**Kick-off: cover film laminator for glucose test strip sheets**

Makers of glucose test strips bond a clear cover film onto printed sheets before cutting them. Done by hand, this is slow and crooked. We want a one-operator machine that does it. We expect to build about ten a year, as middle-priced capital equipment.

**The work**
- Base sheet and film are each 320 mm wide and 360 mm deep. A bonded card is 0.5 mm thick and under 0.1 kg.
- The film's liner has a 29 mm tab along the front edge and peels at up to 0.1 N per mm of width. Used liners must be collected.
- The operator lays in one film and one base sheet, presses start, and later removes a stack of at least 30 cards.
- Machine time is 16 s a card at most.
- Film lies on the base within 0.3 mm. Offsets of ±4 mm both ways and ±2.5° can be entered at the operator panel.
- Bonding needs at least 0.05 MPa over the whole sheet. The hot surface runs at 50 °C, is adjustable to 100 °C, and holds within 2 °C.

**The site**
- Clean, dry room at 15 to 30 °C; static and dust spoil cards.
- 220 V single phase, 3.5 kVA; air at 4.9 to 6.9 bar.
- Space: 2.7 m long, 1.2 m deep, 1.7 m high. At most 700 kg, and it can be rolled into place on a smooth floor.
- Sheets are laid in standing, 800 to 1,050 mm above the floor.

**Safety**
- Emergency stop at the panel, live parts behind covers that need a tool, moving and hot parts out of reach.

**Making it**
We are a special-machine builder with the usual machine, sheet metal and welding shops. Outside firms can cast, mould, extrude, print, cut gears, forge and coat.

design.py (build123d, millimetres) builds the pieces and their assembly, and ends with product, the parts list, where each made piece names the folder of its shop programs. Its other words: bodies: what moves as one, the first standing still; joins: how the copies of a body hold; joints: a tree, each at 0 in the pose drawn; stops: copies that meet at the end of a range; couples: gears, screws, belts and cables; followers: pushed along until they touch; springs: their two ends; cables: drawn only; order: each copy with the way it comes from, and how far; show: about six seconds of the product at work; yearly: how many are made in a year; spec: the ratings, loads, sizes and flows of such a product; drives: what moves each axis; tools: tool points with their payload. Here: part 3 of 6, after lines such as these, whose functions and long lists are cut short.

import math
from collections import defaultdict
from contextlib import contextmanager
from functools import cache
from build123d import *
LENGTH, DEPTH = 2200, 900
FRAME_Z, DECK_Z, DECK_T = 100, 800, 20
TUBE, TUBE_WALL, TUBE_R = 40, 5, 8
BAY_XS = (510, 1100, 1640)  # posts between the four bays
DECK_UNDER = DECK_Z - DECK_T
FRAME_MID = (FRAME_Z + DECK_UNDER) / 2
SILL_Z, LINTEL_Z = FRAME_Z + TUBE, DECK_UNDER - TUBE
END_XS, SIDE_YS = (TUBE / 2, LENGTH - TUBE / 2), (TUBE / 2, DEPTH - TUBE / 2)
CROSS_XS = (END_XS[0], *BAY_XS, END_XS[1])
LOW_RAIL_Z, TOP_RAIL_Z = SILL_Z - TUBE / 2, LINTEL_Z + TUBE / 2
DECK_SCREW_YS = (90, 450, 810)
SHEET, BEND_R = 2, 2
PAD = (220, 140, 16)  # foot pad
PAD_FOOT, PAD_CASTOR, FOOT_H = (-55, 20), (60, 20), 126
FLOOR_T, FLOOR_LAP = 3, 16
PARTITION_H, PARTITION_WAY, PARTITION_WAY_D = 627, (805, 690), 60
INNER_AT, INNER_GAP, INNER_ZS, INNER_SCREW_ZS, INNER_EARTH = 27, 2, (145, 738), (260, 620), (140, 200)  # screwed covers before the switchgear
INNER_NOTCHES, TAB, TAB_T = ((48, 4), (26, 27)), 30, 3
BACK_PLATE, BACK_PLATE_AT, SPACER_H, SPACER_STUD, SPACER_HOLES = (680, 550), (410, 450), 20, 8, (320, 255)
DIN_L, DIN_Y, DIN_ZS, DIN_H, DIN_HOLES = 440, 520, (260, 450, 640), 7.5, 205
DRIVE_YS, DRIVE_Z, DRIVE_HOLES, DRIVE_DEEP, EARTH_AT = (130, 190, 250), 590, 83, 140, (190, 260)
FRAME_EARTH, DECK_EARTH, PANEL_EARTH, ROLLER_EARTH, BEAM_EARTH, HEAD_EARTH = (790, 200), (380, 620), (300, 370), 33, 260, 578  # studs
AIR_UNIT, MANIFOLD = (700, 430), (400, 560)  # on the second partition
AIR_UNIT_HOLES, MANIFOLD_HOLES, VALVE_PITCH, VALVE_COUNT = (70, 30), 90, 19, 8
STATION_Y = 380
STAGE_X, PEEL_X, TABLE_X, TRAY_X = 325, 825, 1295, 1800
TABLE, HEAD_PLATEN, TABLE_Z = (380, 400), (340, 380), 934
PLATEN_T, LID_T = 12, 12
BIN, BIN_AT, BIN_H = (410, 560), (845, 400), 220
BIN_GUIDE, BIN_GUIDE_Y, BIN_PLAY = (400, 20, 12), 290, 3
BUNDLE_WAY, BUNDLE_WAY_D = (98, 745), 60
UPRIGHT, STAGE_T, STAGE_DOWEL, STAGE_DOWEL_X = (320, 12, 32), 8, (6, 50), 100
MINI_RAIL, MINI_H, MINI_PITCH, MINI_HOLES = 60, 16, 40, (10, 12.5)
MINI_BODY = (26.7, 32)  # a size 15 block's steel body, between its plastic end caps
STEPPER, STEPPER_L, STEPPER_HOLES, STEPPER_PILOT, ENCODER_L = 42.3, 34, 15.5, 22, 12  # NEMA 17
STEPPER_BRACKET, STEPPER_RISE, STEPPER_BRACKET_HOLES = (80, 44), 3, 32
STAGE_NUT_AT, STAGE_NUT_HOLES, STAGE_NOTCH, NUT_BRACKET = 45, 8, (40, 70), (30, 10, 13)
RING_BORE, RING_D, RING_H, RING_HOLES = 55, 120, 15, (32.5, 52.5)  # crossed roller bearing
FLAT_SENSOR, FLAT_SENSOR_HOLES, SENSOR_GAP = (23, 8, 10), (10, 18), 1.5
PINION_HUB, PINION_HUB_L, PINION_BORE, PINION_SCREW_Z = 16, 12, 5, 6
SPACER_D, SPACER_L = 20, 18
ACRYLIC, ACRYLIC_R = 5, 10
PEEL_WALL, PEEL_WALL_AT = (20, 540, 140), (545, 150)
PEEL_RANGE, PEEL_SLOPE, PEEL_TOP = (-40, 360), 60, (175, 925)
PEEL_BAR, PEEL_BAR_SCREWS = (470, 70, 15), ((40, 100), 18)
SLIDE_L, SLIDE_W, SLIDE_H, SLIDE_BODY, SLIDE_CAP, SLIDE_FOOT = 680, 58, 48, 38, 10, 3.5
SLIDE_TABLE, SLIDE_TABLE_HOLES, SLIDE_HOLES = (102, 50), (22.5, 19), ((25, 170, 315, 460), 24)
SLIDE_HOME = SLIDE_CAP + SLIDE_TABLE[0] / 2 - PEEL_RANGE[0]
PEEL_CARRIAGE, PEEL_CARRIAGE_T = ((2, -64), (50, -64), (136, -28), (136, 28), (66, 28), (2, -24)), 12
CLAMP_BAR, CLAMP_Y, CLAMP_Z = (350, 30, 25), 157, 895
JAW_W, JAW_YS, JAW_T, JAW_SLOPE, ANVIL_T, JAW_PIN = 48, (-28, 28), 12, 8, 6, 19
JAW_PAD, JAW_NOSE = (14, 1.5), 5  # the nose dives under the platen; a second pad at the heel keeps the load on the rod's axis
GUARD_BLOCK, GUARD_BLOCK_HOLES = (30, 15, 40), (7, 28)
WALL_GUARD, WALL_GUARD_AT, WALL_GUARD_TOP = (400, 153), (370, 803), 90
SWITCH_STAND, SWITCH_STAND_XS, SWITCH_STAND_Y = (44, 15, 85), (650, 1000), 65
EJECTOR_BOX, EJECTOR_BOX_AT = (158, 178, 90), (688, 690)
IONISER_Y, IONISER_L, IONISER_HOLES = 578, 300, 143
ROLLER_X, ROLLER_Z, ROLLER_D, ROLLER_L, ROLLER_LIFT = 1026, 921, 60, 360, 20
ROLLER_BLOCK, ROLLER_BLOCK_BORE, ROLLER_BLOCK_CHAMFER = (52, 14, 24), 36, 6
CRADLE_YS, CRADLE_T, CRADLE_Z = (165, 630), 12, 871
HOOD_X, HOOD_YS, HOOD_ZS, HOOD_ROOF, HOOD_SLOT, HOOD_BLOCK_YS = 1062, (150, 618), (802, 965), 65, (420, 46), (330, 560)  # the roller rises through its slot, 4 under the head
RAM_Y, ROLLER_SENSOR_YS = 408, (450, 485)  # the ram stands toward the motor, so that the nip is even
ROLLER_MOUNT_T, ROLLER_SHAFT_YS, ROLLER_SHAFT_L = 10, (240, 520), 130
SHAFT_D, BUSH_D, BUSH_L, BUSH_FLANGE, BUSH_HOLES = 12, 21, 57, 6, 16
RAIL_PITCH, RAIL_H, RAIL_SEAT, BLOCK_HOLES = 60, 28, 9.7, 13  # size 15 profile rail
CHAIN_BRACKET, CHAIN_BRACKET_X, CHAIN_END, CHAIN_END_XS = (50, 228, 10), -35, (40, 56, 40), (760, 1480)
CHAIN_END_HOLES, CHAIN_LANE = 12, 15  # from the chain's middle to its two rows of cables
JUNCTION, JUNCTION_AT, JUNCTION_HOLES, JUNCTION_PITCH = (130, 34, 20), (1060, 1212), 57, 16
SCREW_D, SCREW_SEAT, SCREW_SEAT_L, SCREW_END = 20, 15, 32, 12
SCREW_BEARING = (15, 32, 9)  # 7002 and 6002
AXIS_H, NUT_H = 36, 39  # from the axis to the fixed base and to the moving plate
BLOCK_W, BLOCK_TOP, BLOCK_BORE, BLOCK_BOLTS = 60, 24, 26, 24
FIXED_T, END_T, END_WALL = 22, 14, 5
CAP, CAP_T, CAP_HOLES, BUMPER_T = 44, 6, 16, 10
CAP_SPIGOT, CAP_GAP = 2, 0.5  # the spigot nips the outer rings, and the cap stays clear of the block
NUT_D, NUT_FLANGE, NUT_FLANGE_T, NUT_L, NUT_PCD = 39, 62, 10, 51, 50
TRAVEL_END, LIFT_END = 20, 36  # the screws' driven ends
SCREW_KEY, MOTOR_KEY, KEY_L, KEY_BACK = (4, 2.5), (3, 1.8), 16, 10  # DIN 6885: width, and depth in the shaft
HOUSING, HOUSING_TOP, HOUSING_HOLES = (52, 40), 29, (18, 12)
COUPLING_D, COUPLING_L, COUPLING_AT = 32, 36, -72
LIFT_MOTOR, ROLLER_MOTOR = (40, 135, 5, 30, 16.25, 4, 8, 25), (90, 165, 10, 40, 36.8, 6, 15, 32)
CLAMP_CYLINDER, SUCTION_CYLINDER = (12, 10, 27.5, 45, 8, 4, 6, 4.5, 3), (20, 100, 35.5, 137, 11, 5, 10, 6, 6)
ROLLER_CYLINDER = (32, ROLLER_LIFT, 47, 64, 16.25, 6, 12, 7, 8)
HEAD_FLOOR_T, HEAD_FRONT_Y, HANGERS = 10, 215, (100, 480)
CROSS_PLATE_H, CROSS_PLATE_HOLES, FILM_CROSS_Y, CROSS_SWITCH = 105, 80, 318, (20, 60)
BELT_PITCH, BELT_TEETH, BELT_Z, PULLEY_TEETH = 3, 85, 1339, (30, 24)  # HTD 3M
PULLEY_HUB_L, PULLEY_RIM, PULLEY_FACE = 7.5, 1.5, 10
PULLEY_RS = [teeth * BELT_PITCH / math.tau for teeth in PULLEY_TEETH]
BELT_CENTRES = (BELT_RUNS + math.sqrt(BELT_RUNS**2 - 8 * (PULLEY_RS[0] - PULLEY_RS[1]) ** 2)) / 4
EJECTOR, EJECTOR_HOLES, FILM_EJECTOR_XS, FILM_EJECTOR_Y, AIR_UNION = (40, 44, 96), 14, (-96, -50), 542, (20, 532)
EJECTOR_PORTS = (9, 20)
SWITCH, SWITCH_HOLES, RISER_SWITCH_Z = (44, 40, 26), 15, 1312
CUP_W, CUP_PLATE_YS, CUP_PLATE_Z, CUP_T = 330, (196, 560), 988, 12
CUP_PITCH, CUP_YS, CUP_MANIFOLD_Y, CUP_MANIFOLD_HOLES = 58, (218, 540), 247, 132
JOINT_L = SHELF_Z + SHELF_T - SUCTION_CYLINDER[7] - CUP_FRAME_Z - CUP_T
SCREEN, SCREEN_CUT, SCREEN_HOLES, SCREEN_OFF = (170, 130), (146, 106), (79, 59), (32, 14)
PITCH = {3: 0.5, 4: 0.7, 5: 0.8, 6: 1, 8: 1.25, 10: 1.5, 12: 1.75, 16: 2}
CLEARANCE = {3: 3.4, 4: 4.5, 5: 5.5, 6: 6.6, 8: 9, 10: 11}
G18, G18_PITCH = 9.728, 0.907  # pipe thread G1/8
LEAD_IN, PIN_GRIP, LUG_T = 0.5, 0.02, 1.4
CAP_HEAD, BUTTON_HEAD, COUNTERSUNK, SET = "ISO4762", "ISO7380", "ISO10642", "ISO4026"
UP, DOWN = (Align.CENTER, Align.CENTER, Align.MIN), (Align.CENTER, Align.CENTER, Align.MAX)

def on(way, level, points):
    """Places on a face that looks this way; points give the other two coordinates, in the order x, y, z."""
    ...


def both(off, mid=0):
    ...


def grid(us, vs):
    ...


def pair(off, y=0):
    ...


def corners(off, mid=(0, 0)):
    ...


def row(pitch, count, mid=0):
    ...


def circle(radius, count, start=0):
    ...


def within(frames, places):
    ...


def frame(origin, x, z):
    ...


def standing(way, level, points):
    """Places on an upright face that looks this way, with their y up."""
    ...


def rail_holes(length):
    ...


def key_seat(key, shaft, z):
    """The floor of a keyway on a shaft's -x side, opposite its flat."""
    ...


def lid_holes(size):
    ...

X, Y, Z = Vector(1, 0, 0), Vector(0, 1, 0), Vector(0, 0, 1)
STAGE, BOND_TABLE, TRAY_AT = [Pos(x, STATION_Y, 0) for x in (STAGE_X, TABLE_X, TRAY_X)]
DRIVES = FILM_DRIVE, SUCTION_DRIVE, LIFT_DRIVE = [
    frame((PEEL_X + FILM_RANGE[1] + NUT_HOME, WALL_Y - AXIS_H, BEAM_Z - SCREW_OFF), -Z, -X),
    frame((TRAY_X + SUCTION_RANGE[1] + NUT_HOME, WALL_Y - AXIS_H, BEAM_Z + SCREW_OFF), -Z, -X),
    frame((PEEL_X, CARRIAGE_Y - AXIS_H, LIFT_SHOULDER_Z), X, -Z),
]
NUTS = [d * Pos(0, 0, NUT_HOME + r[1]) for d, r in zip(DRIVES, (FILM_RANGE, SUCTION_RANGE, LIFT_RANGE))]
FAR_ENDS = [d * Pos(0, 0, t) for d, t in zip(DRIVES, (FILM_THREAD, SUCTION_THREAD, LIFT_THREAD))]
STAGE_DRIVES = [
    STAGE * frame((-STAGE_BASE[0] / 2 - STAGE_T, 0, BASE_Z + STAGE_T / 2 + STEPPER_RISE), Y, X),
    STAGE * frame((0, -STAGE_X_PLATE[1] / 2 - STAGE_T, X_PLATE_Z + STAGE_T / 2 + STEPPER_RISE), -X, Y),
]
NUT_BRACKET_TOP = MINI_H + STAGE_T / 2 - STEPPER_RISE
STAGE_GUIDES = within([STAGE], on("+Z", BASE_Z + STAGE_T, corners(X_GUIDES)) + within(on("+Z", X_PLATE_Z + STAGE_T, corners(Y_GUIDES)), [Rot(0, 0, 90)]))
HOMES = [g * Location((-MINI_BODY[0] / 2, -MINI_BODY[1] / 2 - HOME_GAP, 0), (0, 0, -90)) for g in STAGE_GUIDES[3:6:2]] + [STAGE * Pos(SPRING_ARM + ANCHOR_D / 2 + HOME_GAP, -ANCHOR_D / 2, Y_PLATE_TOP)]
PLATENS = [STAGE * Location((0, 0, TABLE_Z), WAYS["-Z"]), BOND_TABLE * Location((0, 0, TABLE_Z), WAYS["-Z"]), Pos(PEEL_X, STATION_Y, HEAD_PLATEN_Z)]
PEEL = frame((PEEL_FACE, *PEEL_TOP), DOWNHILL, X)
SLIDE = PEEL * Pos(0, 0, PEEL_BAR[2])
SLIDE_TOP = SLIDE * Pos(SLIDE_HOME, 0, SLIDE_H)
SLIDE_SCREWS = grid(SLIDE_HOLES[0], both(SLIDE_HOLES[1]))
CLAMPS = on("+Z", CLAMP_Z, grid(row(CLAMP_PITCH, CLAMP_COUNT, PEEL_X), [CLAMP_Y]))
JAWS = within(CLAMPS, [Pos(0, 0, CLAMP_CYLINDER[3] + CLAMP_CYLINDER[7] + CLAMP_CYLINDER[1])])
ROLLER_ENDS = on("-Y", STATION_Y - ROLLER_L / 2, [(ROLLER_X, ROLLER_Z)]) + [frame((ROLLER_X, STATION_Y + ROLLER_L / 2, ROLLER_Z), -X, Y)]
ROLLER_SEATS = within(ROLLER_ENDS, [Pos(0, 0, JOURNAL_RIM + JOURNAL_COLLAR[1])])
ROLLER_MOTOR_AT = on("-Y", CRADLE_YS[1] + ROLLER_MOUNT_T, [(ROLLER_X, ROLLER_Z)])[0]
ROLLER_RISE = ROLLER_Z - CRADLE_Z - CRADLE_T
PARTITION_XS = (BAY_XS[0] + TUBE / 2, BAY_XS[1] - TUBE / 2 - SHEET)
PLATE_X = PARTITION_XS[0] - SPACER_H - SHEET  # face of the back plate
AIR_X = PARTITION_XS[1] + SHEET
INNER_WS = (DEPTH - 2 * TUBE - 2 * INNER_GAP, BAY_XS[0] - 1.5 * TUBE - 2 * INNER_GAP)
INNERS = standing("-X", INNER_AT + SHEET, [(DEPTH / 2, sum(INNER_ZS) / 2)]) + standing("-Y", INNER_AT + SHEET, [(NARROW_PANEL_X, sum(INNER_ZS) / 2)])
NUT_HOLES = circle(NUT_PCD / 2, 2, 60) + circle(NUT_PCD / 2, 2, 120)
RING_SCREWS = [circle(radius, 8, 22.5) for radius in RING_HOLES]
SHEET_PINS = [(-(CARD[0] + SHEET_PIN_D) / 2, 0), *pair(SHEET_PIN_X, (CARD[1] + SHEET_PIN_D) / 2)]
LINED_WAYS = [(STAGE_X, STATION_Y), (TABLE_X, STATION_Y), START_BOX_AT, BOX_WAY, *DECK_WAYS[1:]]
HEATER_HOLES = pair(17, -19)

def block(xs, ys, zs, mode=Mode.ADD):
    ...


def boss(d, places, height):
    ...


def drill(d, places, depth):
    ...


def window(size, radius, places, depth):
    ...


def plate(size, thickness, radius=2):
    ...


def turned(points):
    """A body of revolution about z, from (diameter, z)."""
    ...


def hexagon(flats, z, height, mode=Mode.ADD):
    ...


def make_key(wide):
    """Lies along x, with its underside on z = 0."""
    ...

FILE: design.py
@cache
def make_servo_drive():
    with BuildPart() as drive:
        block(both(22), both(90), (0, 4))
        block(both(22), both(75), (0, 130))
        for y in (-50, -10, 40):  # sockets for power, motor and control
            block(both(8), both(14, y), (130, DRIVE_DEEP))
        drill(5.5, on("+Z", 4, grid([0], both(DRIVE_HOLES))), 4)
    return drive.part


@cache
def make_air_unit():
    """Lockout valve, filter and regulator with gauge, dump valve and pressure switch, on a bracket."""
    with BuildPart() as unit:
        block(both(90), both(40), (0, 3))
        block(both(80), both(20), (0, 50))
        for x in (-40, 10):
            boss(38, on("-Y", -20, [(x, 28)]), 90)
        boss(34, on("+Y", 20, [(10, 28)]), 45)
        boss(42, on("+Z", 50, [(10, 0)]), 20)
        drill(5.5, on("+Z", 3, pair(*AIR_UNIT_HOLES)), 3)
    return unit.part


@cache
def make_valve_manifold():
    with BuildPart() as manifold:
        block(both(100), both(35), (0, 22))
        with Locations(*on("+Z", 22, grid(row(VALVE_PITCH, VALVE_COUNT), [15]))):
            Box(18, 100, 28, align=UP)
        boss(12, on("+Z", 50, grid(row(VALVE_PITCH, VALVE_COUNT), both(10))), 14)
        drill(5.5, on("+Z", 22, pair(MANIFOLD_HOLES)), 22)
    return manifold.part


def rail_section(width, height, waist, length, play=0):
    w, n = width / 2 + play, waist / 2 + play
    half = [(w, -play), (w, height * 0.45), (n, height * 0.58), (n, height * 0.68), (w, height * 0.8), (w, height + play)]
    with BuildSketch(Plane.YZ) as section:
        Polygon(*half, *[(-y, z) for y, z in half[::-1]], align=None)
    extrude(section.sketch, amount=length / 2, both=True, mode=Mode.SUBTRACT if play else Mode.ADD)


@cache
def make_rail(length):
    with BuildPart() as rail:
        rail_section(15, 15, 11, length)
        with Locations(*on("+Z", 15, grid(rail_holes(length), [0]))):
            CounterBoreHole(2.25, 3.75, 15 - RAIL_SEAT)
    return rail.part


@cache
def make_rail_block():
    with BuildPart() as carriage:
        block(both(19.7), both(17), (4.3, RAIL_H))
        block(both(30.7), both(16.5), (4.3, RAIL_H - 1.2))
        rail_section(15, 15, 11, 62, 0.05)
        drill(4, on("+Z", RAIL_H, corners((BLOCK_HOLES, BLOCK_HOLES))), 5)
    return carriage.part


@cache
def make_mini_rail():
    with BuildPart() as rail:
        rail_section(15, 10, 12.6, MINI_RAIL)
        with Locations(*on("+Z", 10, pair(MINI_PITCH / 2))):
            CounterBoreHole(1.75, 3, 4.5)
    return rail.part


@cache
def make_mini_block():
    with BuildPart() as carriage:
        block(both(MINI_BODY[0] / 2), both(MINI_BODY[1] / 2), (4, MINI_H))
        block(both(21.05), both(15.5), (4, MINI_H - 0.6))
        rail_section(15, 10, 12.6, 43, 0.05)
        drill(3, on("+Z", MINI_H, corners(MINI_HOLES)), 4.5)
    return carriage.part


@cache
def make_ball_screw(thread, end):
    tip, groove = -SCREW_SEAT_L - end, thread + SCREW_BEARING[2]
    with BuildPart() as screw:
        turned([(0, tip), (SCREW_END - 1, tip), (SCREW_END, tip + 0.5), (SCREW_END, -SCREW_SEAT_L), (SCREW_SEAT, -SCREW_SEAT_L), (SCREW_SEAT, 0), (SCREW_D, 0), (SCREW_D, thread), (SCREW_SEAT, thread),
                (SCREW_SEAT, groove), (14.3, groove), (14.3, groove + 1.1), (SCREW_SEAT, groove + 1.1), (SCREW_SEAT, thread + 12.5), (SCREW_SEAT - 1, thread + 13), (0, thread + 13)])
        block((SCREW_END / 2 - 0.5, SCREW_END), both(SCREW_END), (tip, tip + min(end - 1, 22)), Mode.SUBTRACT)  # flat for a set screw
        if end == LIFT_END:
            with Locations(key_seat(SCREW_KEY, SCREW_END, tip + KEY_BACK)):
                add(make_key(SCREW_KEY[0]), mode=Mode.SUBTRACT)
    return screw.part


@cache
def make_ball_nut():
    low = -HOUSING[1] / 2 - NUT_FLANGE_T
    with BuildPart() as nut:
        boss(NUT_FLANGE, [Pos(0, 0, low)], NUT_FLANGE_T)
        Box(46, NUT_FLANGE, 2 * NUT_L, mode=Mode.INTERSECT)
        boss(NUT_D - 0.02, [Pos(0, 0, low)], NUT_L)
        drill(SCREW_D + 0.1, on("-Z", low, [(0, 0)]), NUT_L)
        drill(5.5, on("-Z", low, NUT_HOLES), NUT_FLANGE_T)
    return nut.part


@cache
def make_bearing_ring(size, outer):
    bore, d, wide = size
    split, balls = bore + 0.32 * (d - bore) + 0.1 * outer, wide / 4
    track = [(split, 0), (split, wide / 2 - balls + 0.05 * outer), (split - 2, wide / 2), (split, wide / 2 + balls - 0.05 * outer), (split, wide)]
    with BuildPart() as ring:
        turned(track + [(d if outer else bore, wide), (d if outer else bore, 0)])
    return ring.part


@cache
def make_lock_nut():
    with BuildPart() as nut:
        Cylinder(10, 5, align=UP)
        hexagon(22, 5, 7)
        drill(SCREW_SEAT, [Pos(0, 0, 12)], 12)
    return nut.part


@cache
def make_circlip():  # DIN 471 15 x 1
    with BuildPart() as clip:
        turned([(14.3, 0), (18.6, 0), (18.6, 1), (14.3, 1)])
        block(both(1), (0, 10), (0, 1), Mode.SUBTRACT)
    return clip.part


@cache
def make_coupling(low, high):
    with BuildPart() as coupling:
        turned([(low, 0), (COUPLING_D, 0), (COUPLING_D, 14), (COUPLING_D - 4, 14), (COUPLING_D - 4, COUPLING_L - 14), (COUPLING_D, COUPLING_L - 14), (COUPLING_D, COUPLING_L), (high, COUPLING_L), (high, COUPLING_L / 2), *[(low, COUPLING_L / 2)] * (low != high)])
        for z in (0, COUPLING_L - 12):  # slits of the clamping hubs
            block((0, COUPLING_D), both(0.5), (z, z + 12), Mode.SUBTRACT)
    return coupling.part


@cache
def make_motor(size):
    """The flange's face lies on z = 0 and the body below; encoder or fan cover at the rear, with the keyed plug."""
    side, length, flange, pilot, off, m, shaft, _ = size
    with BuildPart() as motor:
        block(both(side / 2), both(side / 2), (26 - length, 0))
        with Locations(*on("+Z", -flange, corners((side / 2, side / 2)))):
            Box(*[side - 2 * off + 2 * m] * 2, length, align=DOWN, mode=Mode.SUBTRACT)
        boss(side - 4 if side < 50 else side - 14, [Pos(0, 0, -length)], 26)
        boss(14, on("-Y", 0, [(0, 13 - length)]), side / 2 + 4)
        boss(pilot - 0.02, [Pos()], 2.5)
        drill(CLEARANCE[m], on("+Z", 0, corners((off, off))), flange)
        drill(shaft + 0.1, [Pos(0, 0, 2.5)], 20)
        drill(side / 2 + 0.2, [Pos(0, 0, -12)], length - 45)
    return motor.part


@cache
def make_rotor(size):
    side, length, _, _, _, _, shaft, out = size
    with BuildPart() as rotor:
        turned([(0, 33.1 - length), (side / 2, 33.1 - length), (side / 2, -12.1), (shaft, -12.1), (shaft, out - 0.5), (shaft - 1, out), (0, out)])
        block((shaft / 2 - 0.5, shaft), both(shaft), (5, out), Mode.SUBTRACT)
        if size == LIFT_MOTOR:
            with Locations(key_seat(MOTOR_KEY, shaft, out - KEY_BACK)):
                add(make_key(MOTOR_KEY[0]), mode=Mode.SUBTRACT)
    return rotor.part


def belt_point(s, h=0):
    """The point s along the belt from the top of the screw's pulley, and h outside the pitch line."""
    r1, r2 = PULLEY_RS
    a = math.asin((r1 - r2) / BELT_CENTRES)
    run, wrap = BELT_CENTRES * math.cos(a), r2 * (math.pi - 2 * a)
    if s < run:
        return (r1 + h) * math.sin(a) + s * math.cos(a), (r1 + h) * math.cos(a) - s * math.sin(a)
    if s < run + wrap:
        t = math.pi / 2 - a - (s - run) / r2
        return BELT_CENTRES + (r2 + h) * math.cos(t), (r2 + h) * math.sin(t)
    if s < 2 * run + wrap:
        return BELT_CENTRES + (r2 + h) * math.sin(a) - (s - run - wrap) * math.cos(a), -(r2 + h) * math.cos(a) - (s - run - wrap) * math.sin(a)
    t = a - math.pi / 2 - (s - 2 * run - wrap) / r1
    return (r1 + h) * math.cos(t), (r1 + h) * math.sin(t)


@cache
def make_belt():
    tooth = ((-0.95, -0.38), (-0.55, -1.4), (0.55, -1.4), (0.95, -0.38))
    with BuildPart() as belt:
        with BuildSketch():
            Polygon(*[belt_point(k * BELT_PITCH, 0.8) for k in range(BELT_TEETH)], align=None)
            Polygon(*[belt_point((k + 0.5) * BELT_PITCH + u, h) for k in range(BELT_TEETH) for u, h in tooth], align=None, mode=Mode.SUBTRACT)
        extrude(amount=4.5, both=True)
    return belt.part


@cache
def make_pulley(k):
    """k: 0 on the screw, 1 on the motor; the hub's end lies on z = 0."""
    teeth, bore, hub = PULLEY_TEETH[k], (SCREW_END, LIFT_MOTOR[6])[k], (22, 16)[k]
    wide, sunk = (SCREW_KEY, MOTOR_KEY)[k]
    d, low = 2 * PULLEY_RS[k] - 0.76, PULLEY_HUB_L + PULLEY_RIM
    high = low + PULLEY_FACE
    x, y = belt_point((78.5, 34.5)[k] * BELT_PITCH)
    phase = math.degrees(math.atan2(y, x - k * BELT_CENTRES)) * (1, -1)[k]
    with BuildPart() as pulley:
        turned([(bore, 0), (hub, 0), (hub, PULLEY_HUB_L), (d + 4, PULLEY_HUB_L), (d + 4, low), (d, low), (d, high), (d + 4, high), (d + 4, high + PULLEY_RIM), (bore, high + PULLEY_RIM)])
        with BuildSketch(Plane.XY.offset(low)):
            with PolarLocations(d / 2, teeth, phase):
                RectangleRounded(2.56, 2, 0.6)
        extrude(amount=PULLEY_FACE, mode=Mode.SUBTRACT)
        drill(4, on("+X", hub / 2, [(0, PULLEY_HUB_L / 2)]), hub / 2)
        block((sunk - wide - bore / 2 - 0.2, 0), both(wide / 2), (0, high + PULLEY_RIM), Mode.SUBTRACT)
    return pulley.part


@cache
def make_stepper(shaft):
    with BuildPart() as motor:
        Box(STEPPER, STEPPER, STEPPER_L + ENCODER_L, align=DOWN)
        chamfer(motor.edges().filter_by(Axis.Z), 4.5)
        Cylinder(STEPPER_PILOT / 2, 2, align=UP)
        drill(3, on("+Z", 0, corners((STEPPER_HOLES, STEPPER_HOLES))), 5)
        drill(shaft + 0.1, [Pos(0, 0, 2)], 10)
        drill(22.2, [Pos(0, 0, -8)], 17)
        block((STEPPER / 2, STEPPER / 2 + 4), both(8), (1 - STEPPER_L, 8 - STEPPER_L))  # keyed socket
    return motor.part


@cache
def make_stepper_rotor(shaft, out):
    with BuildPart() as rotor:
        turned([(0, -24.9), (22, -24.9), (22, -8.1), (shaft, -8.1), (shaft, out - 0.5), (shaft - 1, out), (0, out)])
        if shaft == PINION_BORE:
            block((shaft / 2 - 0.5, shaft), both(shaft), (out - 15, out), Mode.SUBTRACT)
    return rotor.part


@cache
def make_stage_nut():
    """A spring presses its second half away from the flange."""
    with BuildPart() as nut:
        turned([(8.05, -17), (10.2, -17), (10.2, -3.5), (22, -3.5), (22, 0), (10.2, 0), (10.2, 11.5), (8.05, 11.5)])
        drill(3.5, on("+Z", 0, circle(STAGE_NUT_HOLES, 4)), 3.5)
    return nut.part


@cache
def make_slewing_ring(outer):
    track = [(d + 0.1 * outer, z) for d, z in ((81, 0), (81, 3.5), (89, RING_H / 2), (81, RING_H - 3.5), (81, RING_H))]
    with BuildPart() as ring:
        turned(track + [(RING_D if outer else RING_BORE, z) for z in (RING_H, 0)])
        with Locations(*on("+Z", RING_H, RING_SCREWS[outer])):
            CounterBoreHole(2.75, 4.75, 5.4) if outer else Hole(2.5)
    return ring.part


@cache
def make_cylinder(size):
    """The rear face lies on z = 0; flow controls with push-in fittings face -y."""
    bore, stroke, side, length, off, m, rod, _, _ = size
    with BuildPart() as body:
        plate((side, side), length, 0.1 * side)
        boss(9, on("-Y", -side / 2, [(0, 7), (0, length - 7)]), 14)
        drill(bore + 0.1, [Pos(0, 0, (length + stroke + 8) / 2)], stroke + 8)
        drill(rod + 0.1, [Pos(0, 0, length)], length / 2)
        drill(m, on("+Z", length, corners((off, off))) + on("-Z", 0, corners((off, off))), 2 * m + 1)
    return body.part


@cache
def make_piston(size):
    """Drawn with the rod in."""
    bore, stroke, _, length, _, _, rod, proud, m = size
    low = (length - stroke - 8) / 2
    with BuildPart() as piston:
        turned([(0, low), (bore, low), (bore, low + 8), (rod, low + 8), (rod, length + proud), (0, length + proud)])
        drill(m, [Pos(0, 0, length + proud)], 2 * m + 2)
    return piston.part


@cache
def make_peel_slide():
    """Its guide, screw, motor and brake lie inside; the table runs between two end caps."""
    far = SLIDE_HOME + PEEL_RANGE[1] + SLIDE_TABLE[0] / 2
    with BuildPart() as body:
        block((0, far), both(SLIDE_W / 2), (0, SLIDE_FOOT))
        block((0, far), both(SLIDE_BODY / 2), (0, SLIDE_BODY))
        block((SLIDE_CAP, far), both(8), (20, SLIDE_BODY - 4), Mode.SUBTRACT)
        block((SLIDE_CAP, far), both(3), (20, SLIDE_BODY), Mode.SUBTRACT)
        for xs in ((0, SLIDE_CAP), (far, SLIDE_L)):
            block(xs, both(SLIDE_W / 2), (0, SLIDE_H - 2))
        boss(14, on("+X", SLIDE_L, [(0, SLIDE_H / 2)]), 8)  # keyed socket
        drill(4.5, on("+Z", SLIDE_FOOT, SLIDE_SCREWS), SLIDE_FOOT)
    return body.part


@cache
def make_peel_slide_table():
    xs, play = both(SLIDE_TABLE[0] / 2), 0.03
    with BuildPart() as table:
        block(xs, both(SLIDE_TABLE[1] / 2), (SLIDE_BODY - SLIDE_H + play, 0))
        block(xs, both(3 - play), (25 - SLIDE_H, 0))
        block(xs, both(8 - play), (20 - SLIDE_H + play, SLIDE_BODY - 4 - SLIDE_H - play))
        drill(5, on("+Z", 0, corners(SLIDE_TABLE_HOLES)), 8.5)
    return table.part


@cache
def make_ball_bush():
    with BuildPart() as bush:
        with BuildSketch():
            SlotOverall(42, 26)
        extrude(amount=BUSH_FLANGE)
        Cylinder(BUSH_D / 2 - 0.01, BUSH_L - BUSH_FLANGE, align=DOWN)
        drill(SHAFT_D + 0.04, [Pos(0, 0, BUSH_FLANGE)], BUSH_L)
        drill(4.5, on("+Z", BUSH_FLANGE, pair(BUSH_HOLES)), BUSH_FLANGE)
    return bush.part


@cache
def make_shaft(length):
    with BuildPart() as shaft:
        Cylinder(SHAFT_D / 2, length, align=UP)
        chamfer(shaft.edges().filter_by(GeomType.CIRCLE), LEAD_IN)
        drill(6, on("-Z", 0, [(0, 0)]), 16)
    return shaft.part


@cache
def make_floating_joint():
    with BuildPart() as joint:
        turned([(0, 0), (14, 0), (14, 10), (19, 10), (19, 28), (10, 28), (10, JOINT_L), (6, JOINT_L), (6, JOINT_L + 10), (0, JOINT_L + 10)])
        drill(6, on("-Z", 0, [(0, 0)]), 14)
    return joint.part


@cache
def make_cup_stem():
    with BuildPart() as stem:
        turned([(2, -19), (5, -19), (5, -CUP_T), (10, -CUP_T), (10, 0), (16, 0), (16, 6), (13, 6), (13, 36), (10, 36), (10, 44), (4, 44), (4, 30), (2, 30)])
    return stem.part


@cache
def make_cup():
    with BuildPart() as cup:
        turned([(5, -15), (9, -15), (9, -21), (15, -24.6), (15, -25), (14, -25), (5, -21.5)])
    return cup.part


@cache
def make_cup_manifold():
    with BuildPart() as bar:
        block(both(140), both(9), (0, 20))
        boss(9, on("+Z", 20, grid([*row(CUP_PITCH, 5), -CUP_PITCH / 2], [0])), 10)
        boss(9, on("+Y", 9, pair(2 * CUP_PITCH, 12)), 10)
        drill(4.5, on("+Z", 20, pair(CUP_MANIFOLD_HOLES)), 20)
    return bar.part


@cache
def make_ejector():
    with BuildPart() as unit:
        plate(EJECTOR, 40, 4)
        boss(EJECTOR[0] - 2, [Pos(0, 0, 40)], EJECTOR[2] - 52)  # filter bowl
        boss(12, [Pos(0, 0, EJECTOR[2] - 12)], 12)
        boss(11, on("+Y", EJECTOR[1] / 2, pair(*EJECTOR_PORTS)) + on("-Y", -EJECTOR[1] / 2, pair(*EJECTOR_PORTS)), 8)  # vacuum at +y and on top, air at -y; spare ones are plugged
        drill(4, on("-Z", 0, grid([0], both(EJECTOR_HOLES))), 12)
    return unit.part


@cache
def make_vacuum_switch():
    with BuildPart() as case:
        plate(SWITCH, SWITCH[2], 3)
        with Locations(*on("+Z", SWITCH[2], grid([0], both(SWITCH_HOLES)))):
            CounterBoreHole(2.25, 3.75, 5)
        block(both(17), both(9), (SWITCH[2] - 1, SWITCH[2]), Mode.SUBTRACT)
    return case.part


@cache
def make_window(wide, high, z):
    with BuildPart() as glass:
        block(both(wide / 2), both(high / 2), (z - 1, z))
    return glass.part


@cache
def make_fitting():  # push-in, G1/8
    with BuildPart() as fitting:
        turned([(5, -6), (G18, -6), (G18, 0), (13, 0), (13, 17), (8, 17), (8, 4), (5, 4)])
        hexagon(14, 0, 4)
        drill(5, [Pos(0, 0, 4)], 4)
    return fitting.part

@cache
def make_air_union():
    with BuildPart() as elbow:
        turned([(0, -6), (5, -6), (5, 0), (13, 0), (13, 30), (0, 30)])
        hexagon(14, 0, 4)
        boss(12, on("-Y", 0, [(0, EJECTOR_PORTS[1])]), 16)
    return elbow.part


@cache
def make_micrometer():
    tip = -HEAD_FLOOR_T - SPACER_L
    with BuildPart() as head:
        turned([(0, tip), (6.5, tip), (6.5, -HEAD_FLOOR_T), (10, -HEAD_FLOOR_T), (10, 0), (16, 0), (16, 6), (13, 6), (13, 22), (18, 26), (18, 56), (12, 56), (12, 66), (0, 66)])
    return head.part


@cache
def make_sensor():
    with BuildPart() as sensor:
        turned([(0, -15.5), (12, -15.5), (12, 0), (19, 0), (19, 4), (12, 4), (12, 14), (0, 14)])
    return sensor.part


@cache
def make_junction_box(on_top, in_front):
    """So many sockets on top, from the left, and so many in front, from the right."""
    xs, high = row(JUNCTION_PITCH, 6), JUNCTION[2]
    with BuildPart() as box:
        plate(JUNCTION, high, 3)
        boss(11, on("+Z", high, grid(xs[:on_top], [0])) + on("-Y", -JUNCTION[1] / 2, grid(xs[::-1][:in_front], [high / 2])), 8)
        drill(4.5, on("+Z", high, pair(JUNCTION_HOLES)), high)
    return box.part


@cache
def make_chain_end():
    with BuildPart() as end:
        Box(*CHAIN_END, align=UP)
        drill(5.5, on("+Z", CHAIN_END[2], pair(CHAIN_END_HOLES)), CHAIN_END[2])
        window((26, 18), 4, on("+X", CHAIN_END[0] / 2, grid(both(CHAIN_LANE), [CHAIN_END[2] / 2])), CHAIN_END[0])
    return end.part


@cache
def make_ioniser():
    with BuildPart() as bar:
        block(both(IONISER_L / 2), both(11), (0, 4))
        block(both(IONISER_L / 2 - 15), both(11), (0, 26))
        boss(7, on("+Z", 26, grid(row(40, 7), [0])), 5)
        drill(4.5, on("+Z", 4, pair(IONISER_HOLES)), 4)
    return bar.part


@cache
def make_heater():
    with BuildPart() as heater:
        with BuildSketch(Pos(0, -2)):
            RectangleRounded(44, 44, 4)
        extrude(amount=3)
        Cylinder(8, ROLLER_L - 2, align=DOWN)
        Cylinder(9, 12, align=UP)
        drill(4.5, on("+Z", 3, HEATER_HOLES), 3)
    return heater.part


@cache
def make_touch_screen():
    with BuildPart() as case:
        plate(SCREEN, 6, 4)
        block(both(SCREEN_CUT[0] / 2 - 1), both(SCREEN_CUT[1] / 2 - 1), (-38, 0))
        block(both(60), both(46), (4, 6), Mode.SUBTRACT)
        drill(3, on("-Z", 0, corners(SCREEN_HOLES)), 5)
    return case.part


@cache
def make_button(collar):
    """A 22 mm control with its contacts in the barrel; collar: width, height and rise of what stands on the panel."""
    with BuildPart() as body:
        plate(collar, collar[2], min(collar[:2]) / 2 - 0.1 if collar[0] < 31 else 4)
        Cylinder(11, 42, align=DOWN)
    return body.part


@cache
def make_button_cap(wide, high, low, top):
    with BuildPart() as cap:
        with BuildSketch(Plane.XY.offset(low)):
            RectangleRounded(wide, high, 3)
        extrude(amount=top - low)
    return cap.part


@cache
def make_stop_head():
    with BuildPart() as head:
        turned([(0, 11), (18, 11), (18, 20), (40, 20), (40, 39), (0, 39)])
        fillet(head.edges().group_by(Axis.Z)[-1].filter_by(GeomType.CIRCLE), 9)
    return head.part


def thread(male, d, places, depth, pitch=None):
    return [{"male": male, "d": d, "pitch": pitch or PITCH[d], "from": list(p.position), "to": list((p * Pos(0, 0, -depth)).position)} for p in places]


def cylinder_threads(size):
    return thread(False, size[5], on("+Z", size[3], corners([size[4]] * 2)) + on("-Z", 0, corners([size[4]] * 2)), 2 * size[5] + 1)


def piston_thread(size):
    return thread(False, size[8], [Pos(0, 0, size[3] + size[7])], 2 * size[8] + 2)


# ---------------------------------------------------------------- where each copy goes, in the order of assembly

# Screws and nuts on the beam, the heads, the stage, the clamps and the roller are set with medium threadlocker
AT, BODIES, SCREWS, JOINS, ORDER = defaultdict(list), defaultdict(list), {}, [], []
BENCHES, FRAME = [ORDER], "frame"
EARTH_STUD, EARTH_BOLT = (CAP_HEAD, 5, 10, LUG_T), (CAP_HEAD, 5, 12, SHEET + LUG_T)
FROM_BELOW = [Z * -150, Y * -DEPTH]  # through the open front of the frame
PIN_NAMES = range(1, len(SHEET_PINS) + 1)


def place(body, name, places):
    """Adds copies of a piece to a body, and gives their names."""
    copies = [f"{name}-{len(AT[name]) + k + 1}" for k in range(len(places))]
    AT[name] += places
    BODIES[body] += copies
    return copies


def put(copies, way=Z, travel=120):
    """way: where they come from, or a list of straight moves from their place outward."""
    if isinstance(way, list):
        BENCHES[-1].append({"put": copies, "path": [[round(c, 6) for c in move] for move in way]})
    else:
        BENCHES[-1].append({"put": copies, "from": [round(c, 6) for c in way], "travel": travel})
    return copies


def fit(body, name, places, way=Z, travel=120):
    return put(place(body, name, places), way, travel)


def out(where):
    return (where * Pos(0, 0, 1)).position - where.position


def screw(body, name, size, places, route=None):
    """size: kind, thread, length, what the shank passes before its thread bites, and the depth of its counterbore; route: its way out of a closed room."""
    SCREWS[name] = (*size, 0)[:5]
    ways = defaultdict(list)
    for copy, where in zip(place(body, name, places), places):
        ways[tuple(round(c, 6) for c in out(where))].append(copy)
    for way, copies in ways.items():
        put(copies, route or way, size[2] + SCREWS[name][4] + 2)


@contextmanager
def bench(name, way=Z, travel=120):
    """What is fitted inside is built aside, and goes in as one."""
    BENCHES.append([])
    yield
    ORDER.append({"group": name, "steps": BENCHES.pop()})
    put(["@" + name], way, travel)


def join(kind, these, those):
    JOINS.extend([a, b, kind] for a, b in zip(these, those * len(these) if len(those) == 1 else those))


def at(x, y, z):
    return [Pos(x, y, z)]


def raised(places, z):
    return within(places, at(0, 0, z))


def seats(places, z, points=((0, 0),)):
    return within(places, on("+Z", z, points))


def backs(places, z, points=((0, 0),)):
    return within(places, on("-Z", z, points))


def bolt(name, size, places, route=None, body=FRAME):
    """A screw with a nut behind what it clamps."""
    screw(body, name, size, places, route)
    fit(body, "Nut" if size[1] == 5 else "Small nut", backs(places, -size[3]), -out(places[0]), 20)


def earth(body, where):
    """A ring terminal on a toothed washer that bites through the coat; gives the seat of its screw."""
    fit(body, "Earth washer", where, out(where[0]), 20)
    fit(body, "Earth lug", raised(where, 0.6), out(where[0]), 20)
    return raised(where, LUG_T)


def panel_control(name, where, wall, *fronts):
    put(place(FRAME, name, [where]) + [c for front, y in fronts for c in place(FRAME, front, [where * Pos(0, y, 0)])], out(where), 60)
    fit(FRAME, "Button nut", backs([where], -wall), -out(where), 50)


def gland(where):
    fit(FRAME, "Gland", [where], out(where), 20)
    fit(FRAME, "Gland nut", backs([where], -SHEET), -out(where), 20)


def guide(name, body, moving, rails, length, screws, blocks, way):
    fit(body, name, rails, out(rails[0]), 60)
    screw(body, screws, (CAP_HEAD, 4, 20, RAIL_SEAT), seats(rails, RAIL_SEAT, grid(rail_holes(length), [0])))
    for carriage, places in zip(moving, blocks):
        for abreast in places:
            fit(carriage, "Rail block", abreast, way, length)


def bearing(name, fixed, turning, where, way, travel=30):
    return put(place(fixed, name + " outer ring", where) + place(turning, name + " inner ring", where), way, travel)


def ball_screw_drive(k, axis, fixed, moving, thread, way):
    here, nut, far, turning, along = [DRIVES[k]], [NUTS[k]], [FAR_ENDS[k]], axis + " screw", out(DRIVES[k])
    with bench(axis + " drive", way):
        shaft = place(turning, axis.capitalize() + " ball screw", here)
        put(shaft + place(moving, axis.capitalize() + " ball nut", nut))
        fit(moving, "Nut housing", nut, along, thread + 40)
        screw(moving, "Nut screw", (CAP_HEAD, 5, 20, NUT_FLANGE_T), backs(nut, -HOUSING[1] / 2 - NUT_FLANGE_T, NUT_HOLES))
        with bench(axis + " fixed bearing", -along):
            fit(fixed, "Fixed block", here)
            for depth in (2, 1):
                bearing("Thrust bearing", fixed, turning, raised(here, -depth * SCREW_BEARING[2]), along)
            cap = fit(fixed, "Bearing cap", here, along, 20)
            screw(fixed, "Cap screw", (COUNTERSUNK, 4, 16, CAP_T - CAP_SPIGOT + CAP_GAP), seats(here, CAP_T, corners((CAP_HOLES, CAP_HOLES))))
            join("glue", fit(fixed, "Bumper", raised(here, CAP_T), along, 20), cap)
        fit(turning, "Lock nut", backs(here, -2 * SCREW_BEARING[2]), -along, 70)
        with bench(axis + " end bearing", along, 50):
            end = fit(fixed, "End block", far)
            join("glue", fit(fixed, "Bumper", backs(far, -END_WALL), -along, 20), end)
        bearing("End bearing", fixed, turning, far, along)
        join("snap", fit(turning, "Circlip", raised(far, SCREW_BEARING[2]), along, 10), shaft)
    bolts = on("+Y", BLOCK_TOP, grid(both(BLOCK_BOLTS), [-FIXED_T / 2])), on("+Y", BLOCK_TOP, grid(both(BLOCK_BOLTS), [END_T / 2 - END_WALL]))
    screw(fixed, "Block bolt", (CAP_HEAD, 6, 70, AXIS_H + BLOCK_TOP), within(here, bolts[0]) + within(far, bolts[1]))
    return shaft


def motor(name, fixed, turning, where, way=None, travel=60):
    rotor = place(turning, name + " rotor", where)
    put(place(fixed, name, where) + rotor, way or -out(where[0]), travel)
    return rotor


def cylinder(name, fixed, moving, where, stroke=0, way=Z):
    put(place(fixed, name, where) + place(moving, name + " piston", raised(where, stroke)), way)


def vacuum_switch(body, where):
    put(place(body, "Vacuum switch", where) + place(body, "Switch display", where), out(where[0]), 20)
    screw(body, "Switch screw", (CAP_HEAD, 4, 30, SWITCH[2] - 5), seats(where, SWITCH[2] - 5, grid([0], both(SWITCH_HOLES))))


def lid_screws(body, where, size):
    screw(body, "Lid screw", (CAP_HEAD, 4, 12, LID_T - 5.5, 5.5), seats([where], -5.5, lid_holes(size)))


def flat_sensor(body, name, where):
    fit(body, name, [where], Z, 20)
    screw(body, "Flat sensor screw", (CAP_HEAD, 3, 16, FLAT_SENSOR[2]), seats([where], FLAT_SENSOR[2], grid(FLAT_SENSOR_HOLES, [0])))


def table_top(body, k, name, facing):
    """Seal, platen, pins and facing all go on from above."""
    face = Pos(PLATENS[k].position)
    fit(body, "Seal", raised([face], -PLATEN_T), Z, 20)
    top = fit(body, name, [PLATENS[k]])
    lid_screws(body, face, TABLE)
    pins = seats([face], 0, SHEET_PINS)
    if body == FRAME:
        join("press", fit(body, "Sheet pin", pins, Z, 20), top)
    else:
        for n, where in zip(PIN_NAMES, pins):
            join("press", put(place(body, "Pin sleeve", [where]) + place(f"sheet pin {n}", "Pin plunger", [where]), Z, 20)[:1], top)
    join("glue", fit(body, facing, [face], Z, 20), top)


def pulls(body, places, panel):
    handles = place(body, "Pull", places)
    put(handles + place(body, "Pull pocket", places), out(places[0]), 30)
    join("snap", handles, panel)


def assemble_frame():
    middle, front, rear = LENGTH / 2, *SIDE_YS
    sill = fit(FRAME, "Front sill", at(middle, front, LOW_RAIL_Z))
    inner = fit(FRAME, "Cross rail", on("+Z", LOW_RAIL_Z, grid(BAY_XS, [DEPTH / 2])))
    rear_sill = fit(FRAME, "Rear rail", at(middle, rear, LOW_RAIL_Z))
    posts = fit(FRAME, "Corner post", [Location((x, y, FRAME_MID), (0, 0, turn)) for x, turn in zip(END_XS, (0, 180)) for y in SIDE_YS])
    outer = fit(FRAME, "Cross rail", on("+Z", LOW_RAIL_Z, grid(END_XS, [DEPTH / 2])))
    xs, ys, low, high = both(middle - TUBE - PAD[0] / 2, middle), both(DEPTH / 2 - TUBE - PAD[1] / 2, DEPTH / 2), FRAME_Z + TUBE_R, FRAME_Z + TUBE_R + PAD[2]
    pads = [p for x in (xs[0], xs[0] + BAY_XS[1] - END_XS[0]) for p in (Pos(x, ys[0], low), Location((x, ys[1], high), (180, 0, 0)))]
    pads += [Location((xs[1], ys[0], high), (0, 180, 0)), Location((xs[1], ys[1], low), (0, 0, 180))]
    join("weld", fit(FRAME, "Foot pad", pads) * 2, (sill + rear_sill) * 3 + [outer[0]] * 2 + [inner[1]] * 2 + [outer[1]] * 2)
    floor = fit(FRAME, "Floor", at(middle, DEPTH / 2, SILL_Z))
    aside, level = BIN[0] / 2 + BIN_PLAY + BIN_GUIDE[1] / 2, SILL_Z + FLOOR_T + BIN_GUIDE[2] / 2
    guides = [frame((BIN_AT[0] + side * aside, BIN_GUIDE_Y, level), -Y, Z * side) for side in (-1, 1)] + at(BIN_AT[0], BIN_AT[1] + (BIN[1] + BIN_GUIDE[1]) / 2, level)
    join("weld", fit(FRAME, "Bin guide", guides), floor)
    front_posts = [fit(FRAME, name, at(x, front, FRAME_MID))[0] for name, x in zip(("Window post", "Hinge post", "Bay post"), BAY_XS)]
    rear_posts = fit(FRAME, "Bay post", on("+Z", FRAME_MID, grid(BAY_XS, [rear])))
    walls = fit(FRAME, "Partition", [on("+X", x, [(DEPTH / 2, SILL_Z + FLOOR_T + PARTITION_H / 2)])[0] for x in PARTITION_XS])
    lintel, rear_lintel = fit(FRAME, "Front lintel", at(middle, front, TOP_RAIL_Z)), fit(FRAME, "Rear rail", at(middle, rear, TOP_RAIL_Z))
    top = fit(FRAME, "End lintel", at(END_XS[0], DEPTH / 2, TOP_RAIL_Z)) + fit(FRAME, "Deck rail", on("+Z", TOP_RAIL_Z, grid(CROSS_XS[1:], [DEPTH / 2])))
    for rail, ends, uprights, ties in ((sill, posts[::2], front_posts, inner), (rear_sill, posts[1::2], rear_posts, inner), (lintel, posts[::2], front_posts, top[1:4]), (rear_lintel, posts[1::2], rear_posts, top[1:4])):
        join("weld", ends + uprights + ties, rail)
    for ties in (outer, top[::4]):
        join("weld", posts, [ties[0]] * 2 + [ties[1]] * 2)
    join("weld", inner + outer + walls, floor)
    join("weld", walls, top[1:3])
    for cover, wide, uprights in zip(INNERS, INNER_WS, (posts[1::-1], posts[:1] + front_posts[:1])):
        for side, post in zip((-1, 1), uprights):
            tabs = [cover * Location((side * (wide / 2 + INNER_GAP - TAB / 2), z - cover.position.Z, -TAB_T)) for z in INNER_SCREW_ZS]
            join("weld", fit(FRAME, "Cover tab", tabs, out(cover), 60), [post])
    for x, rail in zip(CROSS_XS, top):
        join("crimp", fit(FRAME, "Rivet nut", on("+Z", DECK_UNDER, grid([x], DECK_SCREW_YS)), Z, 20), [rail])
    for k, pad in enumerate(pads):
        x, y, _ = (pad * Pos(*PAD_FOOT, 0)).position
        with bench(f"foot {k + 1}", -Z, 40):
            fit(FRAME, "Levelling foot", at(round(x), round(y), 0))
            fit(FRAME, "Foot nut", at(round(x), round(y), low - 14.8), Z, 60)
    castors = [Pos(*list((pad * Pos(*PAD_CASTOR, 0)).position)[:2], low) for pad in pads[:2] + pads[4:]]
    put(place(FRAME, "Castor", castors) + place(FRAME, "Castor wheel", castors), -Z, 30)


# Cases on the mounting rails: row, place along it, and width, height, depth
RAIL_UNITS = {
    "Breaker": (0, [690], (36, 85, 70)), "Mains filter": (0, [630], (45, 90, 70)), "Contactor": (0, [565], (45, 85, 90)), "Terminals": (0, [420], (120, 60, 45)),
    "PLC": (1, [410], (150, 90, 85)), "Safety relay": (1, [503], (23, 100, 110)), "Heat limiter": (1, [533], (23, 90, 90)), "Heat controller": (1, [575, 623], (45, 90, 90)), "Heat relay": (1, [665, 700], (23, 90, 100)),
    "Stepper driver": (2, [350, 390, 430, 470], (30, 110, 75)), "Power supply": (2, [560], (60, 125, 115)), "Roller controller": (2, [660], (45, 100, 90)),
}


def assemble_electrics():
    holes = corners(SPACER_HOLES, BACK_PLATE_AT)
    fit(FRAME, "Plate spacer", on("-X", PARTITION_XS[0], holes), -X, 20)
    fit(FRAME, "Nut", on("+X", PARTITION_XS[0] + SHEET, holes), X, 20)
    with bench("back plate", -X, 600):
        fit(FRAME, "Back plate", standing("-X", PLATE_X + SHEET, [BACK_PLATE_AT]))
        rails = standing("-X", PLATE_X, grid([DIN_Y], DIN_ZS))
        rail_copies = fit(FRAME, "Mounting rail", rails, -X, 20)
        bolt("Mounting rail screw", (BUTTON_HEAD, 5, 10, 1 + SHEET), seats(rails, 1, pair(DIN_HOLES)))
        for name, (level, ys, _) in RAIL_UNITS.items():
            join("snap", fit(FRAME, name, standing("-X", PLATE_X - DIN_H, grid(ys, [DIN_ZS[level]])), -X, 140), [rail_copies[level]])
        drives = standing("-X", PLATE_X, grid(DRIVE_YS, [DRIVE_Z]))
        fit(FRAME, "Servo drive", drives, -X)
        bolt("Servo drive screw", (BUTTON_HEAD, 5, 12, 4 + SHEET), seats(drives, 4, grid([0], both(DRIVE_HOLES))))
        bolt("Earth screw", EARTH_BOLT, earth(FRAME, standing("-X", PLATE_X, [EARTH_AT])))
    screw(FRAME, "Back plate screw", (BUTTON_HEAD, 5, 10, SHEET), on("-X", PLATE_X, holes))
    bolt("Earth screw", EARTH_BOLT, earth(FRAME, standing("-X", PARTITION_XS[0], [FRAME_EARTH])))
    unit, manifold = standing("+X", AIR_X, [AIR_UNIT]), standing("+X", AIR_X, [MANIFOLD])
    fit(FRAME, "Air unit", unit, X)
    bolt("Air unit screw", (BUTTON_HEAD, 5, 12, 3 + SHEET), seats(unit, 3, pair(*AIR_UNIT_HOLES)))
    fit(FRAME, "Valve manifold", manifold, X)
    bolt("Manifold screw", (CAP_HEAD, 5, 30, 22 + SHEET), seats(manifold, 22, pair(MANIFOLD_HOLES)))
    for x in PARTITION_XS:
        fit(FRAME, "Grommet", on("+X", x, [PARTITION_WAY]), X, 30)


def assemble_deck():
    join("rests", fit(FRAME, "Liner bin", at(*BIN_AT, SILL_Z + FLOOR_T), Z, 700), ["Floor-1"])
    with bench("deck"):
        deck = fit(FRAME, "Deck", at(0, 0, DECK_Z))
        join("snap", fit(FRAME, "Deck grommet", at(*BUNDLE_WAY, DECK_Z), Z, 30) + fit(FRAME, "Way grommet", on("+Z", DECK_Z, LINED_WAYS), Z, 30), deck)
        screw(FRAME, "Earth stud", EARTH_STUD, earth(FRAME, on("-Z", DECK_UNDER, [DECK_EARTH])))
    screw(FRAME, "Deck screw", (COUNTERSUNK, 8, 40, DECK_T), on("+Z", DECK_Z, grid(CROSS_XS, DECK_SCREW_YS)))


def assemble_peel_station():
    body, (wall_x, wall_y) = "peel carriage", PEEL_WALL_AT
    with bench("peel axis", Z, 520):
        fit(FRAME, "Peel wall", at(wall_x, wall_y, DECK_Z))
        fit(FRAME, "Peel bar", [PEEL], X)
        screw(FRAME, "Peel bar screw", (CAP_HEAD, 6, 25, PEEL_WALL[0] - 6.5, 6.5), backs([PEEL], 6.5 - PEEL_WALL[0], grid(PEEL_BAR_SCREWS[0], both(PEEL_BAR_SCREWS[1]))))
        put(place(FRAME, "Peel slide", [SLIDE]) + place(body, "Peel slide table", [SLIDE_TOP]), X)
        screw(FRAME, "Peel slide screw", (CAP_HEAD, 4, 12, SLIDE_FOOT), seats([SLIDE], SLIDE_FOOT, SLIDE_SCREWS))
        face, thick, bar_z = SLIDE_TOP.position.X, PEEL_CARRIAGE_T, CLAMP_Z - CLAMP_BAR[2]
        with bench("clamps", X):
            fit(body, "Clamp bar", at(face + thick, CLAMP_Y, CLAMP_Z))
            for k, clamp in enumerate(CLAMPS):
                cylinder("Clamp cylinder", body, f"jaw {k + 1}", [clamp], CLAMP_CYLINDER[1])
            holes = corners([CLAMP_CYLINDER[4]] * 2)[::3]
            screw(body, "Clamp screw", (CAP_HEAD, 4, 25, 19, 6), backs(CLAMPS, -19, holes))
            fit(body, "Anvil", raised(CLAMPS, CLAMP_CYLINDER[3]), Z, 30)
            screw(body, "Anvil screw", (COUNTERSUNK, 4, 12, ANVIL_T), seats(CLAMPS, CLAMP_CYLINDER[3] + ANVIL_T, holes))
            for k, where in enumerate(JAWS):
                with bench(f"jaw {k + 1}", Z, 30):
                    jaw = fit(f"jaw {k + 1}", "Jaw", [where])
                    join("press", fit(f"jaw {k + 1}", "Jaw pin", backs([where], JAW_T, [(JAW_PIN, 0)]), -Z, 30), jaw)
                    join("glue", fit(f"jaw {k + 1}", "Jaw pad", backs([where], 0, grid([0], both(JAW_YS[1] - JAW_PAD[0] / 2))), -Z, 20), jaw)
                screw(f"jaw {k + 1}", "Jaw screw", (CAP_HEAD, 3, 12, 6, 6), seats([where], 6))
            fit(body, "Peel carriage", raised([SLIDE], SLIDE_H), -X, 30)
            screw(body, "Clamp bar screw", (CAP_HEAD, 5, 20, thick - 5.5, 5.5), on("-X", face + 5.5, grid(both(8, CLAMP_Y), [bar_z + CLAMP_BAR[2] / 2])))
        screw(body, "Peel carriage screw", (CAP_HEAD, 5, 20, thick), seats([SLIDE_TOP], thick, corners(SLIDE_TABLE_HOLES)))
        fit(FRAME, "Wall guard", standing("+X", wall_x - ACRYLIC, [(WALL_GUARD_AT[0], WALL_GUARD_AT[1] + WALL_GUARD[1] / 2)]), -X)
        screw(FRAME, "Wall guard screw", (BUTTON_HEAD, 5, 16, ACRYLIC), on("-X", wall_x - ACRYLIC, grid(row(150, 3, WALL_GUARD_AT[0]), [bar_z + 10])))
    screw(FRAME, "Peel wall screw", (CAP_HEAD, 6, 35, DECK_T), on("-Z", DECK_UNDER, grid([wall_x + PEEL_WALL[0] / 2], row(160, 4, wall_y + PEEL_WALL[1] / 2))), FROM_BELOW)
    bar = at(PEEL_X, IONISER_Y, DECK_Z)
    fit(FRAME, "Ioniser", bar, Z, 200)
    screw(FRAME, "Ioniser screw", (CAP_HEAD, 4, 16, 4), seats(bar, 4, pair(IONISER_HOLES)))
    for x in SWITCH_STAND_XS:
        with bench(f"switch stand {x}"):
            fit(FRAME, "Switch stand", at(x, SWITCH_STAND_Y, DECK_Z))
            vacuum_switch(FRAME, on("-Y", SWITCH_STAND_Y, [(x, DECK_Z + CROSS_SWITCH[1])]))
        screw(FRAME, "Stand screw", (CAP_HEAD, 5, 30, DECK_T), on("-Z", DECK_UNDER, grid(both(12, x), [SWITCH_STAND_Y + SWITCH_STAND[1] / 2])), FROM_BELOW)
    fit(FRAME, "Ejector box", at(*EJECTOR_BOX_AT, DECK_Z), Z, 160)
    units = on("+Z", DECK_Z + SHEET, grid(both(45, EJECTOR_BOX_AT[0]), [EJECTOR_BOX_AT[1] - 30]))
    fit(FRAME, "Ejector", units)
    screw(FRAME, "Box ejector screw", (CAP_HEAD, 4, 30, DECK_T + SHEET), backs(units, -DECK_T - SHEET, grid([0], both(EJECTOR_HOLES))), FROM_BELOW)


def assemble_roller():
    body, cradle = "cradle", at(ROLLER_X, STATION_Y, CRADLE_Z)
    bushes = within(on("+Z", DECK_Z, grid([ROLLER_X], ROLLER_SHAFT_YS)), [Rot(0, 0, 90)])
    fit(FRAME, "Ball bush", bushes)
    screw(FRAME, "Roller bush screw", (CAP_HEAD, 4, 16, BUSH_FLANGE), seats(bushes, BUSH_FLANGE, pair(BUSH_HOLES)))
    ram = at(ROLLER_X, RAM_Y, DECK_Z)
    cylinder("Roller cylinder", FRAME, body, ram)
    screw(FRAME, "Roller cylinder screw", (CAP_HEAD, 6, 30, DECK_T), backs(ram, -DECK_T, corners([ROLLER_CYLINDER[4]] * 2)), FROM_BELOW)
    with bench("cradle", Z, 200):
        fit(body, "Cradle", cradle)
        fit(body, "Roller shaft", on("-Z", CRADLE_Z, grid([ROLLER_X], ROLLER_SHAFT_YS)), -Z, 60)
        screw(body, "Cradle shaft screw", (COUNTERSUNK, 6, 25, CRADLE_T), on("+Z", CRADLE_Z + CRADLE_T, grid([ROLLER_X], ROLLER_SHAFT_YS)))
        fit(body, "Roller sensor", on("-Z", CRADLE_Z, grid([ROLLER_X], ROLLER_SENSOR_YS)), -Z, 60)
        fit(body, "Roller mount", [ROLLER_MOTOR_AT], Y, 30)
        screw(body, "Earth stud", EARTH_STUD, earth(body, [ROLLER_MOTOR_AT * Location((0, ROLLER_EARTH, ROLLER_MOUNT_T), (0, 0, 180))]))
        screw(body, "Roller mount screw", (CAP_HEAD, 5, 16, 4.5, 5.5), backs([ROLLER_MOTOR_AT], 5.5, grid(both(16), [CRADLE_Z + CRADLE_T / 2 - ROLLER_Z])))
    screw(body, "Cradle rod screw", (COUNTERSUNK, 8, 25, CRADLE_T), at(ROLLER_X, RAM_Y, CRADLE_Z + CRADLE_T))
    with bench("roller"):
        tube = fit("roller", "Roller tube", ROLLER_ENDS[:1])
        journals = [fit("roller", name, [end], out(end), 30)[0] for name, end in zip(("Heater journal", "Drive journal"), ROLLER_ENDS)]
        join("weld", journals, tube)
        join("overmould", fit("roller", "Roller sleeve", ROLLER_ENDS[:1], -Y, ROLLER_L + 30), tube)  # vulcanised on the welded core
        for where in ROLLER_SEATS:
            bearing("Roller bearing", body, "roller", [where], out(where), 50)
            fit(body, "Roller block", [where], out(where), 50)
        coupling = fit("roller", "Roller coupling", raised(ROLLER_SEATS[1:], ROLLER_BLOCK[1] + 2), Y, 40)
        heater = raised(ROLLER_SEATS[:1], ROLLER_BLOCK[1])
        fit(body, "Heater", heater, -Y, ROLLER_L + 10)
        screw(body, "Heater screw", (CAP_HEAD, 4, 12, 3), seats(heater, 3, HEATER_HOLES))
    screw(body, "Roller block screw", (CAP_HEAD, 6, 20, CRADLE_T), within(ROLLER_SEATS, on("-Y", -ROLLER_RISE - CRADLE_T, grid(both(16), [ROLLER_BLOCK[1] / 2]))), [Z * -240, Y * -DEPTH])
    join("clamp", journals[1:] + motor("Roller motor", body, "roller", [ROLLER_MOTOR_AT]), coupling)
    screw(body, "Roller motor screw", (CAP_HEAD, 6, 20, ROLLER_MOTOR[2]), backs([ROLLER_MOTOR_AT], -ROLLER_MOTOR[2], corners([ROLLER_MOTOR[4]] * 2)))
    holders, (along, up) = within(on("+Z", DECK_Z, grid([HOOD_X], HOOD_BLOCK_YS)), [Rot(0, 0, -90)]), GUARD_BLOCK_HOLES
    with bench("roller hood", Z, 200):
        fit(FRAME, "Roller hood", standing("-X", HOOD_X, [(sum(HOOD_YS) / 2, sum(HOOD_ZS) / 2)]))
        fit(FRAME, "Guard block", holders, X, 20)
        screw(FRAME, "Hood screw", (BUTTON_HEAD, 5, 12, SHEET), within(holders, on("-Y", -SHEET, [(along, up)])))
    screw(FRAME, "Guard block screw", (CAP_HEAD, 5, 50, GUARD_BLOCK[2]), seats(holders, GUARD_BLOCK[2], [(-along, GUARD_BLOCK[1] / 2)]))


def stage_axis(k, axis, fixed, moving):
    """Guides, stepper and nut of one layer; gives the places of the screws that hold the next plate."""
    guides, drive, along = STAGE_GUIDES[4 * k : 4 * k + 4], [STAGE_DRIVES[k]], out(STAGE_DRIVES[k])
    fit(fixed, "Stage rail", guides, Z, 30)
    screw(fixed, "Stage rail screw", (CAP_HEAD, 3, 12, 5.5), seats(guides, 5.5, pair(MINI_PITCH / 2)))
    for where in guides[::3] + guides[1:3]:
        fit(moving, "Stage block", [where], along * math.copysign(1, (where.position - STAGE.position).dot(along)), MINI_RAIL)
    flat_sensor(fixed, "Home sensor", HOMES[k])
    nut, holes = raised(drive, STAGE_NUT_AT), corners((STEPPER_HOLES, STEPPER_HOLES))
    with bench(f"stage {axis} drive"):
        motor("Stage stepper", fixed, f"stage {axis} screw", drive)
        fit(fixed, "Stepper bracket", drive, along, 80)
        screw(fixed, "Stepper screw", (CAP_HEAD, 3, 12, STAGE_T), seats(drive, STAGE_T, holes))
        with bench(f"stage {axis} nut", along, 50):
            fit(moving, "Nut bracket", nut)
            fit(moving, "Stage nut", nut, -along, 20)
            screw(moving, "Stage nut screw", (CAP_HEAD, 3, 12, 3.5), backs(nut, -3.5, circle(STAGE_NUT_HOLES, 4)))
    screw(fixed, "Stepper bracket screw", (CAP_HEAD, 4, 16, STAGE_T), backs(drive, 0, grid(both(STEPPER_BRACKET_HOLES), [-STEPPER_RISE])))
    return seats(guides, MINI_H + STAGE_T, corners(MINI_HOLES)), within(nut, on("+Y", NUT_BRACKET_TOP + STAGE_T, grid(both(10), [NUT_BRACKET[1] / 2])))
